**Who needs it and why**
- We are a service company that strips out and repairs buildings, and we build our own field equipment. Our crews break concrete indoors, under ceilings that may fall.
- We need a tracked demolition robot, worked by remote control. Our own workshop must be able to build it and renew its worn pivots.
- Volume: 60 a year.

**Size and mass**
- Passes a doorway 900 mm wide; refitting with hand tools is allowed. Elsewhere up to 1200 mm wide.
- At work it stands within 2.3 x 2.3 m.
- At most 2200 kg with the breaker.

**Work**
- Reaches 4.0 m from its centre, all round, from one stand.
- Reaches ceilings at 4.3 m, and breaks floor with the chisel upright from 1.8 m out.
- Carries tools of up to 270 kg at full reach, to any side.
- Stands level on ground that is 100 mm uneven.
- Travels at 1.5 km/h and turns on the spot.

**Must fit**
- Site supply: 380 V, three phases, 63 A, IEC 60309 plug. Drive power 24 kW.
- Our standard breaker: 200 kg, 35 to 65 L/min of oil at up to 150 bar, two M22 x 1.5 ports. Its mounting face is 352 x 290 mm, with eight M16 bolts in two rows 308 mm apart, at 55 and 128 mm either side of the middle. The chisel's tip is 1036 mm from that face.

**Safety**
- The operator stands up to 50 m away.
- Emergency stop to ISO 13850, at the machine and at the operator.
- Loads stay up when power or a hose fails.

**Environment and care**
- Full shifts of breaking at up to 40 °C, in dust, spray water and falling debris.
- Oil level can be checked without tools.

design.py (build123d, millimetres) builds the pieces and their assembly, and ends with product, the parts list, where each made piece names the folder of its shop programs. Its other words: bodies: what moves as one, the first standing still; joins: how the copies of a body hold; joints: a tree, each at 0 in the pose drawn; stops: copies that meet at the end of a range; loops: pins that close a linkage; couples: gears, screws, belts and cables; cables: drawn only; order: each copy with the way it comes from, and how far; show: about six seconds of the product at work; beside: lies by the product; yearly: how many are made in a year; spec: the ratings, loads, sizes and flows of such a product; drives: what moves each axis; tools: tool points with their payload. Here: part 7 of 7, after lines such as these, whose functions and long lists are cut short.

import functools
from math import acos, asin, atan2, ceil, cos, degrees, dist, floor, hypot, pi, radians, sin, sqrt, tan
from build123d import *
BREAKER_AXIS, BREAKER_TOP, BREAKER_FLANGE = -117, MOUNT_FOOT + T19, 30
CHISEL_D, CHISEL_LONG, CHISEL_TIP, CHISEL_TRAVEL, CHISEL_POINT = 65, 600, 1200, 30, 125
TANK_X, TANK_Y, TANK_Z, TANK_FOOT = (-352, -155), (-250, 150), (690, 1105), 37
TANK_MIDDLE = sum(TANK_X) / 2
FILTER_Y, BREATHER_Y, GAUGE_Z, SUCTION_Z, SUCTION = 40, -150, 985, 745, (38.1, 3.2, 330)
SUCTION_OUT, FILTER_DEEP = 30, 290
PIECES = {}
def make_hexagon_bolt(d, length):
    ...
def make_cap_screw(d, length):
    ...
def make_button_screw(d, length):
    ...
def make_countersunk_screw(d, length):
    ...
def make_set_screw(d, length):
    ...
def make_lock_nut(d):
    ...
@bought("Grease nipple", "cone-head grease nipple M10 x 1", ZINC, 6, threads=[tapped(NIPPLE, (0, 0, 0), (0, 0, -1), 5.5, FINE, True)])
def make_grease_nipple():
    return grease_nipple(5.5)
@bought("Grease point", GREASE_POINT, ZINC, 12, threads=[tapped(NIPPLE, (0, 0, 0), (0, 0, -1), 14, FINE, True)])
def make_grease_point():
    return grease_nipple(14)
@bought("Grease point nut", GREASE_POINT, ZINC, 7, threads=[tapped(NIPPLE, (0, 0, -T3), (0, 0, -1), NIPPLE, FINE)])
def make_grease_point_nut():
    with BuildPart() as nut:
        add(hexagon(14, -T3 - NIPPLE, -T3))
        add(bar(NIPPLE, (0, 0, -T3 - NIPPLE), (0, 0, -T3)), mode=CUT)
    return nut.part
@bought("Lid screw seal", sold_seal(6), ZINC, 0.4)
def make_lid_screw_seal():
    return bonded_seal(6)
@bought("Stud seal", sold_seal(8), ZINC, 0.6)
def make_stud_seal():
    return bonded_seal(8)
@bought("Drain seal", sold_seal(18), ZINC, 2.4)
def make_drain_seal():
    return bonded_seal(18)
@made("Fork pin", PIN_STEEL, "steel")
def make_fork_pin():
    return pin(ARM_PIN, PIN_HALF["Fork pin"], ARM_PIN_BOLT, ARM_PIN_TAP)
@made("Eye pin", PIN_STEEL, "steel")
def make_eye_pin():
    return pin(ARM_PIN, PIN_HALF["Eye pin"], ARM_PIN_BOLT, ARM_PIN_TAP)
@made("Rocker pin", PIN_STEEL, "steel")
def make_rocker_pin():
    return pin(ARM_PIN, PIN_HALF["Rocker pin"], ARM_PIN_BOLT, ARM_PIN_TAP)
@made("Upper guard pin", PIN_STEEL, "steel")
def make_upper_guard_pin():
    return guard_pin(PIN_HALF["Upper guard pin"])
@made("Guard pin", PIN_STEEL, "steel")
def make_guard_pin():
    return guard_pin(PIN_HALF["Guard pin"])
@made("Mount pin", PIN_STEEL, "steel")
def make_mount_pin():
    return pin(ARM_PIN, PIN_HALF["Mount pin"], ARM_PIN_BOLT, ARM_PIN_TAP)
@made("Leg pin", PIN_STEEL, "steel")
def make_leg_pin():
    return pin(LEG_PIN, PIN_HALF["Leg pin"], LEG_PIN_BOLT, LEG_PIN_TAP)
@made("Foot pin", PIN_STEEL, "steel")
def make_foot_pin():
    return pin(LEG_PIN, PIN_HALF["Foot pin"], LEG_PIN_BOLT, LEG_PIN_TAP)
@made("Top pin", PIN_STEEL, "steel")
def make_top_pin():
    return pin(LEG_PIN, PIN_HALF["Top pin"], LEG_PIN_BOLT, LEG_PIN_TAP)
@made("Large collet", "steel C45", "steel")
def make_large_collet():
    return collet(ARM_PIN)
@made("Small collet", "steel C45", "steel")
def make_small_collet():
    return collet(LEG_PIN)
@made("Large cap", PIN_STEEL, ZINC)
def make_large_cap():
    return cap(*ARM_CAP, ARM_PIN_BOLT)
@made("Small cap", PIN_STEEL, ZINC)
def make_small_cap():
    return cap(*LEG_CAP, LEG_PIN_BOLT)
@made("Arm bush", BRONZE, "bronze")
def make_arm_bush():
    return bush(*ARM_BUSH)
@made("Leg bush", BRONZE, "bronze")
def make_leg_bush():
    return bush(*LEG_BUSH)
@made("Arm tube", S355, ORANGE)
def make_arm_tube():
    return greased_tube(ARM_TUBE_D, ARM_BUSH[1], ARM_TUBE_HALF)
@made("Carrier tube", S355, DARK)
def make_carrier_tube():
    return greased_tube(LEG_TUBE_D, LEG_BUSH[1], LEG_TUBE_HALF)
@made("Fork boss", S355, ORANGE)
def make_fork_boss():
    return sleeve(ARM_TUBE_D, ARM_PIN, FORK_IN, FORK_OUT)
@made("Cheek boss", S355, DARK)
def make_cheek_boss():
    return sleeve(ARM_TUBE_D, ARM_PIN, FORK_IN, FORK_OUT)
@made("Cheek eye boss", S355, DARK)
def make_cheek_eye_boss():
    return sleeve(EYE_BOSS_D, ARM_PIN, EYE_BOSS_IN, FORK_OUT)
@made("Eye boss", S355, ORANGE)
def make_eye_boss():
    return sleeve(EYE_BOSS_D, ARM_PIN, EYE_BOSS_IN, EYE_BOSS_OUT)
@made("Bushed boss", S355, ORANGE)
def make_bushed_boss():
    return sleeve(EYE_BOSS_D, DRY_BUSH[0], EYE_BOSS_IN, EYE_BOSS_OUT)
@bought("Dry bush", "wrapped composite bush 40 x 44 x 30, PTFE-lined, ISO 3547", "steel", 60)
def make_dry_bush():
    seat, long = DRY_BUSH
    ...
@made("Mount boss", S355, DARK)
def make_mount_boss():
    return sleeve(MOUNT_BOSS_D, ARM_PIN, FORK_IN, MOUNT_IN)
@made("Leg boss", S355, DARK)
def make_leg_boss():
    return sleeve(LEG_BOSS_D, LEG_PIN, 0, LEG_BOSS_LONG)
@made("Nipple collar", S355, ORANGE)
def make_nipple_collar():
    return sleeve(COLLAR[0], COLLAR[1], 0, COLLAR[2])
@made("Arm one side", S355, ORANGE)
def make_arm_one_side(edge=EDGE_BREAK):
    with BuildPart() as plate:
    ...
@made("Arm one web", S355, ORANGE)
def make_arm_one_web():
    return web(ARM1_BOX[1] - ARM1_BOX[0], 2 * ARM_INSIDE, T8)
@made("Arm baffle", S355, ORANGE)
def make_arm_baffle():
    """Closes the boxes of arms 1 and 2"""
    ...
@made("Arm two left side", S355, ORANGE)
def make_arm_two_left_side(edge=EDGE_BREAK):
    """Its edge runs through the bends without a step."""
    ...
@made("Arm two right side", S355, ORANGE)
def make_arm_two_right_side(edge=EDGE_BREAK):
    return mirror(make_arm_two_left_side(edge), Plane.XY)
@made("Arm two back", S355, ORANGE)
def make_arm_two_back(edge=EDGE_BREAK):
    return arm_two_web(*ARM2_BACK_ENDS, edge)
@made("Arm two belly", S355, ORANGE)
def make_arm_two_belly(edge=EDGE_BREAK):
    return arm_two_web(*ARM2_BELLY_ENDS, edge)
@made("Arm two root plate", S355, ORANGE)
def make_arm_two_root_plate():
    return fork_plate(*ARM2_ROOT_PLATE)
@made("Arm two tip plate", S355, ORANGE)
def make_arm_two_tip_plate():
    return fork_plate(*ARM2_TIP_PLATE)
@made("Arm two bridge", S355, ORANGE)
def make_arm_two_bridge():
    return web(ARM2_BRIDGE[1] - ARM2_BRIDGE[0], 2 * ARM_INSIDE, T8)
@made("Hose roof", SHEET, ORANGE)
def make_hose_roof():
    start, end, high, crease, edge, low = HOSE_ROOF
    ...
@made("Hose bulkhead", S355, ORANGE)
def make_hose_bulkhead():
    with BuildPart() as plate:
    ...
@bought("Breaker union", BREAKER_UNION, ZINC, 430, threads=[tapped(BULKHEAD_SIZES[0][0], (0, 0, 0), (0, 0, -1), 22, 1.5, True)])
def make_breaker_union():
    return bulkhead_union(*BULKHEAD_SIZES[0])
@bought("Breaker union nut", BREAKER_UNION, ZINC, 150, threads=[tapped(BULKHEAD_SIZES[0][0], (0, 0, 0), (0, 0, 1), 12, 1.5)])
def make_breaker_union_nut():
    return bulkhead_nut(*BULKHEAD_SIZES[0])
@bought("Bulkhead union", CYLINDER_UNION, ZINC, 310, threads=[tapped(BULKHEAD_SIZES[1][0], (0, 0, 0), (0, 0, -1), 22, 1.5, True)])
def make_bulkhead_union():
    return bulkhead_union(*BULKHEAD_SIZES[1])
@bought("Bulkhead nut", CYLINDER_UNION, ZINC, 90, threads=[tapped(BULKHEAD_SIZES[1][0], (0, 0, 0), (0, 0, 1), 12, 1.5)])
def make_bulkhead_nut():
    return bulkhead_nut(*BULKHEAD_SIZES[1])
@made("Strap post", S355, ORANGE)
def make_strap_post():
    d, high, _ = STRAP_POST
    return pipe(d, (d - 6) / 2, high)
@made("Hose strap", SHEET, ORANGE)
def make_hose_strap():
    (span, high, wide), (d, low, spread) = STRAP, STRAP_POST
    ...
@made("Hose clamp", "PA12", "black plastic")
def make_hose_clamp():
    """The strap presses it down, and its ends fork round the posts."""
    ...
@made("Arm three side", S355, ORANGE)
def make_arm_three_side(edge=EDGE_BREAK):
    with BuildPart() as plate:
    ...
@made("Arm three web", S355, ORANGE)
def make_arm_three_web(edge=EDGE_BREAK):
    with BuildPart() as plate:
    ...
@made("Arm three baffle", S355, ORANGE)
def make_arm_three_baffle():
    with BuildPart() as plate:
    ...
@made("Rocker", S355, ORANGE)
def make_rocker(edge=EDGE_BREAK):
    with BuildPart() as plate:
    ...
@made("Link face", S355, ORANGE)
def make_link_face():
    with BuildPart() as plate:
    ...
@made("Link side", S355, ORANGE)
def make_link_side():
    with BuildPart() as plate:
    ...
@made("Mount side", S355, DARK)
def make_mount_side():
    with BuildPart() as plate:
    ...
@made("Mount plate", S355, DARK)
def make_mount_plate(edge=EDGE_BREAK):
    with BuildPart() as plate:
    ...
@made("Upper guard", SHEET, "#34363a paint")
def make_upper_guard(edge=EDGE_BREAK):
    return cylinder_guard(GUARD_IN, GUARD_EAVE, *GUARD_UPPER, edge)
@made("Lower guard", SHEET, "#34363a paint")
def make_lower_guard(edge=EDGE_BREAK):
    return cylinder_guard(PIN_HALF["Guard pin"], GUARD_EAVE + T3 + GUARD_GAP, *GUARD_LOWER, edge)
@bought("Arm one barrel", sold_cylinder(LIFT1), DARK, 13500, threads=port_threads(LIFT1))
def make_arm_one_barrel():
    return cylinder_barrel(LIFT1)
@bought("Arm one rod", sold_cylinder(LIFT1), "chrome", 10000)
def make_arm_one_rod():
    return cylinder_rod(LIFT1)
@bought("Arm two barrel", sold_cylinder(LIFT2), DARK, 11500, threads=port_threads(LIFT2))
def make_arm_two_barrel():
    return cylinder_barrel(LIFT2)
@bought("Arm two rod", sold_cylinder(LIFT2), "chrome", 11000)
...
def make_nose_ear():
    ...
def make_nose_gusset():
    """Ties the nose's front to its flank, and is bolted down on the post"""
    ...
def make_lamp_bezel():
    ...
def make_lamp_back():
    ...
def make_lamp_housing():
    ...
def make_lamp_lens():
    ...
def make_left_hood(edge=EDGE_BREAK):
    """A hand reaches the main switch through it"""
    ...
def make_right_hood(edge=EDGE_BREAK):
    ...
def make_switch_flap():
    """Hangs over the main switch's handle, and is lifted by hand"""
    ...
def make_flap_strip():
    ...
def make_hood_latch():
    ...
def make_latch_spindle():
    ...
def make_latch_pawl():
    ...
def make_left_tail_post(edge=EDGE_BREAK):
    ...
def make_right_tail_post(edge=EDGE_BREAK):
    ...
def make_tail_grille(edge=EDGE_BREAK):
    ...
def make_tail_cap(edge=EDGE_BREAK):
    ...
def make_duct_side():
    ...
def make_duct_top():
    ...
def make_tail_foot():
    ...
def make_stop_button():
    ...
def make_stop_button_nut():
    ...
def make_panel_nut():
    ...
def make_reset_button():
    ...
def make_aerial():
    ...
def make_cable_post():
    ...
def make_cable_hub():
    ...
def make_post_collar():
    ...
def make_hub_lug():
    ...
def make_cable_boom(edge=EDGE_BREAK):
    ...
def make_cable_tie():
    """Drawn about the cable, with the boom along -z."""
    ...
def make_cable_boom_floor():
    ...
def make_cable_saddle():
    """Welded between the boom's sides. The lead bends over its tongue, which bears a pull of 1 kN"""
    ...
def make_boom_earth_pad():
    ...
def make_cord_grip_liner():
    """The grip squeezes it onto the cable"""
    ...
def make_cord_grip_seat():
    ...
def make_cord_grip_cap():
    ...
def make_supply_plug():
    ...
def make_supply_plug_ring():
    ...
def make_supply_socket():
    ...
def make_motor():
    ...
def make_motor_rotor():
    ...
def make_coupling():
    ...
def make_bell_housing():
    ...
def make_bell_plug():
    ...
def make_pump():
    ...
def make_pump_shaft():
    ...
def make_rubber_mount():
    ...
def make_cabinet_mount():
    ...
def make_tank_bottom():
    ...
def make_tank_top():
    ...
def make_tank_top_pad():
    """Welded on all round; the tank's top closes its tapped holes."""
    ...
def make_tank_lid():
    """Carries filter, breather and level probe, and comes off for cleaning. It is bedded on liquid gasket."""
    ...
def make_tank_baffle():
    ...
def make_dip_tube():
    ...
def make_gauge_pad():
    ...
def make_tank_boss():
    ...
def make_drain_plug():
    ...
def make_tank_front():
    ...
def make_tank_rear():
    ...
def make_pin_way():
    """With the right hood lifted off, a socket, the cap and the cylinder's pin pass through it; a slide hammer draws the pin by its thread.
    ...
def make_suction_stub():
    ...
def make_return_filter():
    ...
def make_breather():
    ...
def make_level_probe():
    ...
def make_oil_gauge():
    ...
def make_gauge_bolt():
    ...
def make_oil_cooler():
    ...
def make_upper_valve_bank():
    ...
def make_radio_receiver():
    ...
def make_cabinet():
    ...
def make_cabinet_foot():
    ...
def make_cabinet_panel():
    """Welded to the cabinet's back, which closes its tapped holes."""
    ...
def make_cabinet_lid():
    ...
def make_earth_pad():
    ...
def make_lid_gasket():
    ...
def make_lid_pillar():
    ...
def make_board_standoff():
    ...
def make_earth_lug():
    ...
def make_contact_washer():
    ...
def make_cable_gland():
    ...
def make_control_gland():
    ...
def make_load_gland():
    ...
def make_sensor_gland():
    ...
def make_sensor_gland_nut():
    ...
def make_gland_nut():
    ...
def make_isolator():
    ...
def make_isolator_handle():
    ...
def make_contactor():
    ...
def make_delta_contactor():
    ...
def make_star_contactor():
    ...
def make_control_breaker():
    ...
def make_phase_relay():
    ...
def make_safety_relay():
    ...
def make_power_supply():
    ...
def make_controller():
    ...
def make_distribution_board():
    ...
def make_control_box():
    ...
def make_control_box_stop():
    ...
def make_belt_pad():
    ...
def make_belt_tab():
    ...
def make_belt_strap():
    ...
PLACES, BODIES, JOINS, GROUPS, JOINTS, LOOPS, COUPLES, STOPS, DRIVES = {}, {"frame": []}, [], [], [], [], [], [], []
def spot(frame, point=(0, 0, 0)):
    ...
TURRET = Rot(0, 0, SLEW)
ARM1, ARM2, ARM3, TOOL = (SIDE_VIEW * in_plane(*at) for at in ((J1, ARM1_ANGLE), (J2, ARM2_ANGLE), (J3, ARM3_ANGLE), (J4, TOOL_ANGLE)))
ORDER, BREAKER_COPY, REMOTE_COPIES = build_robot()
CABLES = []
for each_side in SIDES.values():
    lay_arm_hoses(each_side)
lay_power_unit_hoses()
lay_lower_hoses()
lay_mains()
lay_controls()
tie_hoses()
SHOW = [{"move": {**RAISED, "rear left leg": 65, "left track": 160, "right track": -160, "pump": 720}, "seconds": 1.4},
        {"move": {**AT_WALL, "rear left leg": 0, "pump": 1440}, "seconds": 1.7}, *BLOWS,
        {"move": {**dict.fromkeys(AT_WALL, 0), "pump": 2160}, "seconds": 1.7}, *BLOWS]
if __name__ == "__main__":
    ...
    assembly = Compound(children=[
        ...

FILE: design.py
        *[place * make_grease_hatch() for place in PLACES["Grease hatch"]],  # Grease hatch
        *[place * make_tensioner() for place in PLACES["Tensioner"]],  # Tensioner
        *[place * make_roller_axle() for place in PLACES["Roller axle"]],  # Roller axle
        *[place * make_roller() for place in PLACES["Roller"]],  # Roller
        *[place * make_idler_axle() for place in PLACES["Idler axle"]],  # Idler axle
        *[place * make_idler() for place in PLACES["Idler"]],  # Idler
        *[place * make_travel_motor() for place in PLACES["Travel motor"]],  # Travel motor
        *[place * make_travel_hub() for place in PLACES["Travel hub"]],  # Travel hub
        *[place * make_sprocket() for place in PLACES["Sprocket"]],  # Sprocket
        *[place * make_track_chain() for place in PLACES["Track chain"]],  # Track chain
        *[place * make_slew_inner_ring() for place in PLACES["Slew inner ring"]],  # Slew inner ring
        *[place * make_slew_outer_ring() for place in PLACES["Slew outer ring"]],  # Slew outer ring
        *[place * make_slew_pinion() for place in PLACES["Slew pinion"]],  # Slew pinion
        *[place * make_slew_motor() for place in PLACES["Slew motor"]],  # Slew motor
        *[place * make_slew_motor_shaft() for place in PLACES["Slew motor shaft"]],  # Slew motor shaft
        *[place * make_union_stem() for place in PLACES["Union stem"]],  # Union stem
        *[place * make_union_housing() for place in PLACES["Union housing"]],  # Union housing
        *[place * make_union_stop() for place in PLACES["Union stop"]],  # Union stop
        *[place * make_deck() for place in PLACES["Deck"]],  # Deck
        *[place * make_deck_plug() for place in PLACES["Deck plug"]],  # Deck plug
        *[place * make_deck_ring() for place in PLACES["Deck ring"]],  # Deck ring
        *[place * make_counterweight() for place in PLACES["Counterweight"]],  # Counterweight
        *[place * make_cheek() for place in PLACES["Cheek"]],  # Cheek
        *[place * make_bay_wall() for place in PLACES["Bay wall"]],  # Bay wall
        *[place * make_nose_edge_guard() for place in PLACES["Nose edge guard"]],  # Nose edge guard
        *[place * make_wall_edge_guard() for place in PLACES["Wall edge guard"]],  # Wall edge guard
        *[place * make_hood_hook() for place in PLACES["Hood hook"]],  # Hood hook
        *[place * make_nose_post() for place in PLACES["Nose post"]],  # Nose post
        *[place * make_slot_floor() for place in PLACES["Slot floor"]],  # Slot floor
        *[place * make_post_seat() for place in PLACES["Post seat"]],  # Post seat
        *[place * make_tail_tie() for place in PLACES["Tail tie"]],  # Tail tie
        *[place * make_grommet() for place in PLACES["Grommet"]],  # Grommet
        *[place * make_skirt_post() for place in PLACES["Skirt post"]],  # Skirt post
        *[place * make_skirt_cup() for place in PLACES["Skirt cup"]],  # Skirt cup
        *[place * make_left_skirt() for place in PLACES["Left skirt"]],  # Left skirt
        *[place * make_right_skirt() for place in PLACES["Right skirt"]],  # Right skirt
        *[place * make_skirt_tab() for place in PLACES["Skirt tab"]],  # Skirt tab
        *[place * make_name_plate() for place in PLACES["Name plate"]],  # Name plate
        *[place * make_left_nose() for place in PLACES["Left nose"]],  # Left nose
        *[place * make_right_nose() for place in PLACES["Right nose"]],  # Right nose
        *[place * make_left_nose_top() for place in PLACES["Left nose top"]],  # Left nose top
        *[place * make_right_nose_top() for place in PLACES["Right nose top"]],  # Right nose top
        *[place * make_nose_ear() for place in PLACES["Nose ear"]],  # Nose ear
        *[place * make_nose_gusset() for place in PLACES["Nose gusset"]],  # Nose gusset
        *[place * make_lamp_bezel() for place in PLACES["Lamp bezel"]],  # Lamp bezel
        *[place * make_lamp_back() for place in PLACES["Lamp back"]],  # Lamp back
        *[place * make_lamp_housing() for place in PLACES["Lamp housing"]],  # Lamp housing
        *[place * make_lamp_lens() for place in PLACES["Lamp lens"]],  # Lamp lens
        *[place * make_left_hood() for place in PLACES["Left hood"]],  # Left hood
        *[place * make_right_hood() for place in PLACES["Right hood"]],  # Right hood
        *[place * make_switch_flap() for place in PLACES["Switch flap"]],  # Switch flap
        *[place * make_flap_strip() for place in PLACES["Flap strip"]],  # Flap strip
        *[place * make_hood_latch() for place in PLACES["Hood latch"]],  # Hood latch
        *[place * make_latch_spindle() for place in PLACES["Latch spindle"]],  # Latch spindle
        *[place * make_latch_pawl() for place in PLACES["Latch pawl"]],  # Latch pawl
        *[place * make_left_tail_post() for place in PLACES["Left tail post"]],  # Left tail post
        *[place * make_right_tail_post() for place in PLACES["Right tail post"]],  # Right tail post
        *[place * make_tail_grille() for place in PLACES["Tail grille"]],  # Tail grille
        *[place * make_tail_cap() for place in PLACES["Tail cap"]],  # Tail cap
        *[place * make_duct_side() for place in PLACES["Duct side"]],  # Duct side
        *[place * make_duct_top() for place in PLACES["Duct top"]],  # Duct top
        *[place * make_tail_foot() for place in PLACES["Tail foot"]],  # Tail foot
        *[place * make_stop_button() for place in PLACES["Stop button"]],  # Stop button
        *[place * make_stop_button_nut() for place in PLACES["Stop button nut"]],  # Stop button nut
        *[place * make_panel_nut() for place in PLACES["Panel nut"]],  # Panel nut
        *[place * make_reset_button() for place in PLACES["Reset button"]],  # Reset button
        *[place * make_aerial() for place in PLACES["Aerial"]],  # Aerial
        *[place * make_cable_post() for place in PLACES["Cable post"]],  # Cable post
        *[place * make_cable_hub() for place in PLACES["Cable hub"]],  # Cable hub
        *[place * make_post_collar() for place in PLACES["Post collar"]],  # Post collar
        *[place * make_hub_lug() for place in PLACES["Hub lug"]],  # Hub lug
        *[place * make_cable_boom() for place in PLACES["Cable boom"]],  # Cable boom
        *[place * make_cable_tie() for place in PLACES["Cable tie"]],  # Cable tie
        *[place * make_cable_boom_floor() for place in PLACES["Cable boom floor"]],  # Cable boom floor
        *[place * make_cable_saddle() for place in PLACES["Cable saddle"]],  # Cable saddle
        *[place * make_boom_earth_pad() for place in PLACES["Boom earth pad"]],  # Boom earth pad
        *[place * make_cord_grip_liner() for place in PLACES["Cord grip liner"]],  # Cord grip liner
        *[place * make_cord_grip_seat() for place in PLACES["Cord grip seat"]],  # Cord grip seat
        *[place * make_cord_grip_cap() for place in PLACES["Cord grip cap"]],  # Cord grip cap
        *[place * make_supply_plug() for place in PLACES["Supply plug"]],  # Supply plug
        *[place * make_supply_plug_ring() for place in PLACES["Supply plug ring"]],  # Supply plug ring
        *[place * make_supply_socket() for place in PLACES["Supply socket"]],  # Supply socket
        *[place * make_motor() for place in PLACES["Motor"]],  # Motor
        *[place * make_motor_rotor() for place in PLACES["Motor rotor"]],  # Motor rotor
        *[place * make_coupling() for place in PLACES["Coupling"]],  # Coupling
        *[place * make_bell_housing() for place in PLACES["Bell housing"]],  # Bell housing
        *[place * make_bell_plug() for place in PLACES["Bell plug"]],  # Bell plug
        *[place * make_pump() for place in PLACES["Pump"]],  # Pump
        *[place * make_pump_shaft() for place in PLACES["Pump shaft"]],  # Pump shaft
        *[place * make_rubber_mount() for place in PLACES["Rubber mount"]],  # Rubber mount
        *[place * make_cabinet_mount() for place in PLACES["Cabinet mount"]],  # Cabinet mount
        *[place * make_tank_bottom() for place in PLACES["Tank bottom"]],  # Tank bottom
        *[place * make_tank_top() for place in PLACES["Tank top"]],  # Tank top
        *[place * make_tank_top_pad() for place in PLACES["Tank top pad"]],  # Tank top pad
        *[place * make_tank_lid() for place in PLACES["Tank lid"]],  # Tank lid
        *[place * make_tank_baffle() for place in PLACES["Tank baffle"]],  # Tank baffle
        *[place * make_dip_tube() for place in PLACES["Dip tube"]],  # Dip tube
        *[place * make_gauge_pad() for place in PLACES["Gauge pad"]],  # Gauge pad
        *[place * make_tank_boss() for place in PLACES["Tank boss"]],  # Tank boss
        *[place * make_drain_plug() for place in PLACES["Drain plug"]],  # Drain plug
        *[place * make_tank_front() for place in PLACES["Tank front"]],  # Tank front
        *[place * make_tank_rear() for place in PLACES["Tank rear"]],  # Tank rear
        *[place * make_suction_stub() for place in PLACES["Suction stub"]],  # Suction stub
        *[place * make_pin_way() for place in PLACES["Pin way"]],  # Pin way
        *[place * make_return_filter() for place in PLACES["Return filter"]],  # Return filter
        *[place * make_breather() for place in PLACES["Breather"]],  # Breather
        *[place * make_level_probe() for place in PLACES["Level probe"]],  # Level probe
        *[place * make_oil_gauge() for place in PLACES["Oil gauge"]],  # Oil gauge
        *[place * make_gauge_bolt() for place in PLACES["Gauge bolt"]],  # Gauge bolt
        *[place * make_oil_cooler() for place in PLACES["Oil cooler"]],  # Oil cooler
        *[place * make_upper_valve_bank() for place in PLACES["Upper valve bank"]],  # Upper valve bank
        *[place * make_radio_receiver() for place in PLACES["Radio receiver"]],  # Radio receiver
        *[place * make_cabinet() for place in PLACES["Cabinet"]],  # Cabinet
        *[place * make_cabinet_foot() for place in PLACES["Cabinet foot"]],  # Cabinet foot
        *[place * make_cabinet_panel() for place in PLACES["Cabinet panel"]],  # Cabinet panel
        *[place * make_cabinet_lid() for place in PLACES["Cabinet lid"]],  # Cabinet lid
        *[place * make_earth_pad() for place in PLACES["Earth pad"]],  # Earth pad
        *[place * make_lid_gasket() for place in PLACES["Lid gasket"]],  # Lid gasket
        *[place * make_lid_pillar() for place in PLACES["Lid pillar"]],  # Lid pillar
        *[place * make_board_standoff() for place in PLACES["Board standoff"]],  # Board standoff
        *[place * make_earth_lug() for place in PLACES["Earth lug"]],  # Earth lug
        *[place * make_contact_washer() for place in PLACES["Contact washer"]],  # Contact washer
        *[place * make_cable_gland() for place in PLACES["Cable gland"]],  # Cable gland
        *[place * make_control_gland() for place in PLACES["Control gland"]],  # Control gland
        *[place * make_load_gland() for place in PLACES["Load gland"]],  # Load gland
        *[place * make_sensor_gland() for place in PLACES["Sensor gland"]],  # Sensor gland
        *[place * make_sensor_gland_nut() for place in PLACES["Sensor gland nut"]],  # Sensor gland nut
        *[place * make_gland_nut() for place in PLACES["Gland nut"]],  # Gland nut
        *[place * make_isolator() for place in PLACES["Isolator"]],  # Isolator
        *[place * make_isolator_handle() for place in PLACES["Isolator handle"]],  # Isolator handle
        *[place * make_contactor() for place in PLACES["Contactor"]],  # Contactor
        *[place * make_delta_contactor() for place in PLACES["Delta contactor"]],  # Delta contactor
        *[place * make_star_contactor() for place in PLACES["Star contactor"]],  # Star contactor
        *[place * make_control_breaker() for place in PLACES["Control breaker"]],  # Control breaker
        *[place * make_phase_relay() for place in PLACES["Phase relay"]],  # Phase relay
        *[place * make_safety_relay() for place in PLACES["Safety relay"]],  # Safety relay
        *[place * make_power_supply() for place in PLACES["Power supply"]],  # Power supply
        *[place * make_controller() for place in PLACES["Controller"]],  # Controller
        *[place * make_distribution_board() for place in PLACES["Distribution board"]],  # Distribution board
        *[place * make_control_box() for place in PLACES["Control box"]],  # Control box
        *[place * make_control_box_stop() for place in PLACES["Control box stop"]],  # Control box stop
        *[place * make_belt_pad() for place in PLACES["Belt pad"]],  # Belt pad
        *[place * make_belt_tab() for place in PLACES["Belt tab"]],  # Belt tab
        *[place * make_belt_strap() for place in PLACES["Belt strap"]],  # Belt strap
        *[place * make_hexagon_bolt(8, 12) for place in PLACES["Bolt M8x12"]],  # Bolt M8x12
        *[place * make_hexagon_bolt(8, 16) for place in PLACES["Bolt M8x16"]],  # Bolt M8x16

        *[place * make_hexagon_bolt(8, 20) for place in PLACES["Bolt M8x20"]],  # Bolt M8x20
        *[place * make_hexagon_bolt(12, 20) for place in PLACES["Bolt M12x20"]],  # Bolt M12x20
        *[place * make_hexagon_bolt(12, 25) for place in PLACES["Bolt M12x25"]],  # Bolt M12x25
        *[place * make_hexagon_bolt(12, 30) for place in PLACES["Bolt M12x30"]],  # Bolt M12x30
        *[place * make_hexagon_bolt(12, 70) for place in PLACES["Bolt M12x70"]],  # Bolt M12x70
        *[place * make_hexagon_bolt(12, 130) for place in PLACES["Bolt M12x130"]],  # Bolt M12x130
        *[place * make_hexagon_bolt(14, 30) for place in PLACES["Bolt M14x30"]],  # Bolt M14x30
        *[place * make_hexagon_bolt(16, 30) for place in PLACES["Bolt M16x30"]],  # Bolt M16x30
        *[place * make_hexagon_bolt(16, 70) for place in PLACES["Bolt M16x70"]],  # Bolt M16x70
        *[place * make_button_screw(3, 6) for place in PLACES["Button screw M3x6"]],  # Button screw M3x6
        *[place * make_button_screw(5, 16) for place in PLACES["Button screw M5x16"]],  # Button screw M5x16
        *[place * make_button_screw(5, 25) for place in PLACES["Button screw M5x25"]],  # Button screw M5x25
        *[place * make_button_screw(6, 12) for place in PLACES["Button screw M6x12"]],  # Button screw M6x12
        *[place * make_button_screw(8, 12) for place in PLACES["Button screw M8x12"]],  # Button screw M8x12
        *[place * make_button_screw(8, 20) for place in PLACES["Button screw M8x20"]],  # Button screw M8x20
        *[place * make_cap_screw(3, 6) for place in PLACES["Cap screw M3x6"]],  # Cap screw M3x6
        *[place * make_cap_screw(4, 10) for place in PLACES["Cap screw M4x10"]],  # Cap screw M4x10
        *[place * make_cap_screw(6, 10) for place in PLACES["Cap screw M6x10"]],  # Cap screw M6x10
        *[place * make_cap_screw(6, 12) for place in PLACES["Cap screw M6x12"]],  # Cap screw M6x12
        *[place * make_cap_screw(6, 16) for place in PLACES["Cap screw M6x16"]],  # Cap screw M6x16
        *[place * make_cap_screw(8, 12) for place in PLACES["Cap screw M8x12"]],  # Cap screw M8x12
        *[place * make_cap_screw(8, 20) for place in PLACES["Cap screw M8x20"]],  # Cap screw M8x20
        *[place * make_cap_screw(8, 25) for place in PLACES["Cap screw M8x25"]],  # Cap screw M8x25
        *[place * make_cap_screw(8, 30) for place in PLACES["Cap screw M8x30"]],  # Cap screw M8x30
        *[place * make_cap_screw(10, 20) for place in PLACES["Cap screw M10x20"]],  # Cap screw M10x20
        *[place * make_cap_screw(10, 40) for place in PLACES["Cap screw M10x40"]],  # Cap screw M10x40
        *[place * make_cap_screw(10, 45) for place in PLACES["Cap screw M10x45"]],  # Cap screw M10x45
        *[place * make_cap_screw(12, 30) for place in PLACES["Cap screw M12x30"]],  # Cap screw M12x30
        *[place * make_cap_screw(12, 35) for place in PLACES["Cap screw M12x35"]],  # Cap screw M12x35
        *[place * make_cap_screw(12, 80) for place in PLACES["Cap screw M12x80"]],  # Cap screw M12x80
        *[place * make_cap_screw(16, 50) for place in PLACES["Cap screw M16x50"]],  # Cap screw M16x50
        *[place * make_countersunk_screw(10, 30) for place in PLACES["Countersunk screw M10x30"]],  # Countersunk screw M10x30
        *[place * make_lock_nut(5) for place in PLACES["Lock nut M5"]],  # Lock nut M5
        *[place * make_lock_nut(8) for place in PLACES["Lock nut M8"]],  # Lock nut M8
        *[place * make_lock_nut(12) for place in PLACES["Lock nut M12"]],  # Lock nut M12
        *[place * make_lock_nut(16) for place in PLACES["Lock nut M16"]],  # Lock nut M16
        *[place * make_set_screw(8, 16) for place in PLACES["Set screw M8x16"]],  # Set screw M8x16
        *[place * make_set_screw(8, 25) for place in PLACES["Set screw M8x25"]],  # Set screw M8x25
        *[place * make_set_screw(10, 16) for place in PLACES["Set screw M10x16"]],  # Set screw M10x16
    ])

product = {
    "name": "Demolition robot",
    "yearly": 60,
    "pieces": PIECES,
    "bodies": BODIES,
    "joins": JOINS,  # welds are MAG welds, made in jigs; screws without a lock nut go in with thread-locking compound
    "joints": JOINTS,
    "loops": LOOPS,
    "couples": COUPLES,
    "stops": STOPS,
    "drives": DRIVES,
    "tools": [{"on": BREAKER_COPY, "at": spot(TOOL, (CHISEL_TIP, BREAKER_AXIS, 0)), "payload_kg": 70}],
    "cables": CABLES,
    "order": ORDER,
    "beside": REMOTE_COPIES,
    "show": SHOW,
    "spec": {"grams": 2000000, "volts": 380, "watts": 24000,
             "flows": [{"of": "oil", "bar": 0.2, "bore": 25,  # through the tank, from under the return filter over the baffle to the suction stub
                        "in": spot(TURRET, (TANK_MIDDLE, FILTER_Y, TANK_Z[1] - FILTER_DEEP)), "out": spot(TURRET, (TANK_MIDDLE, TANK_Y[1] + 22, SUCTION_Z))}]},
}
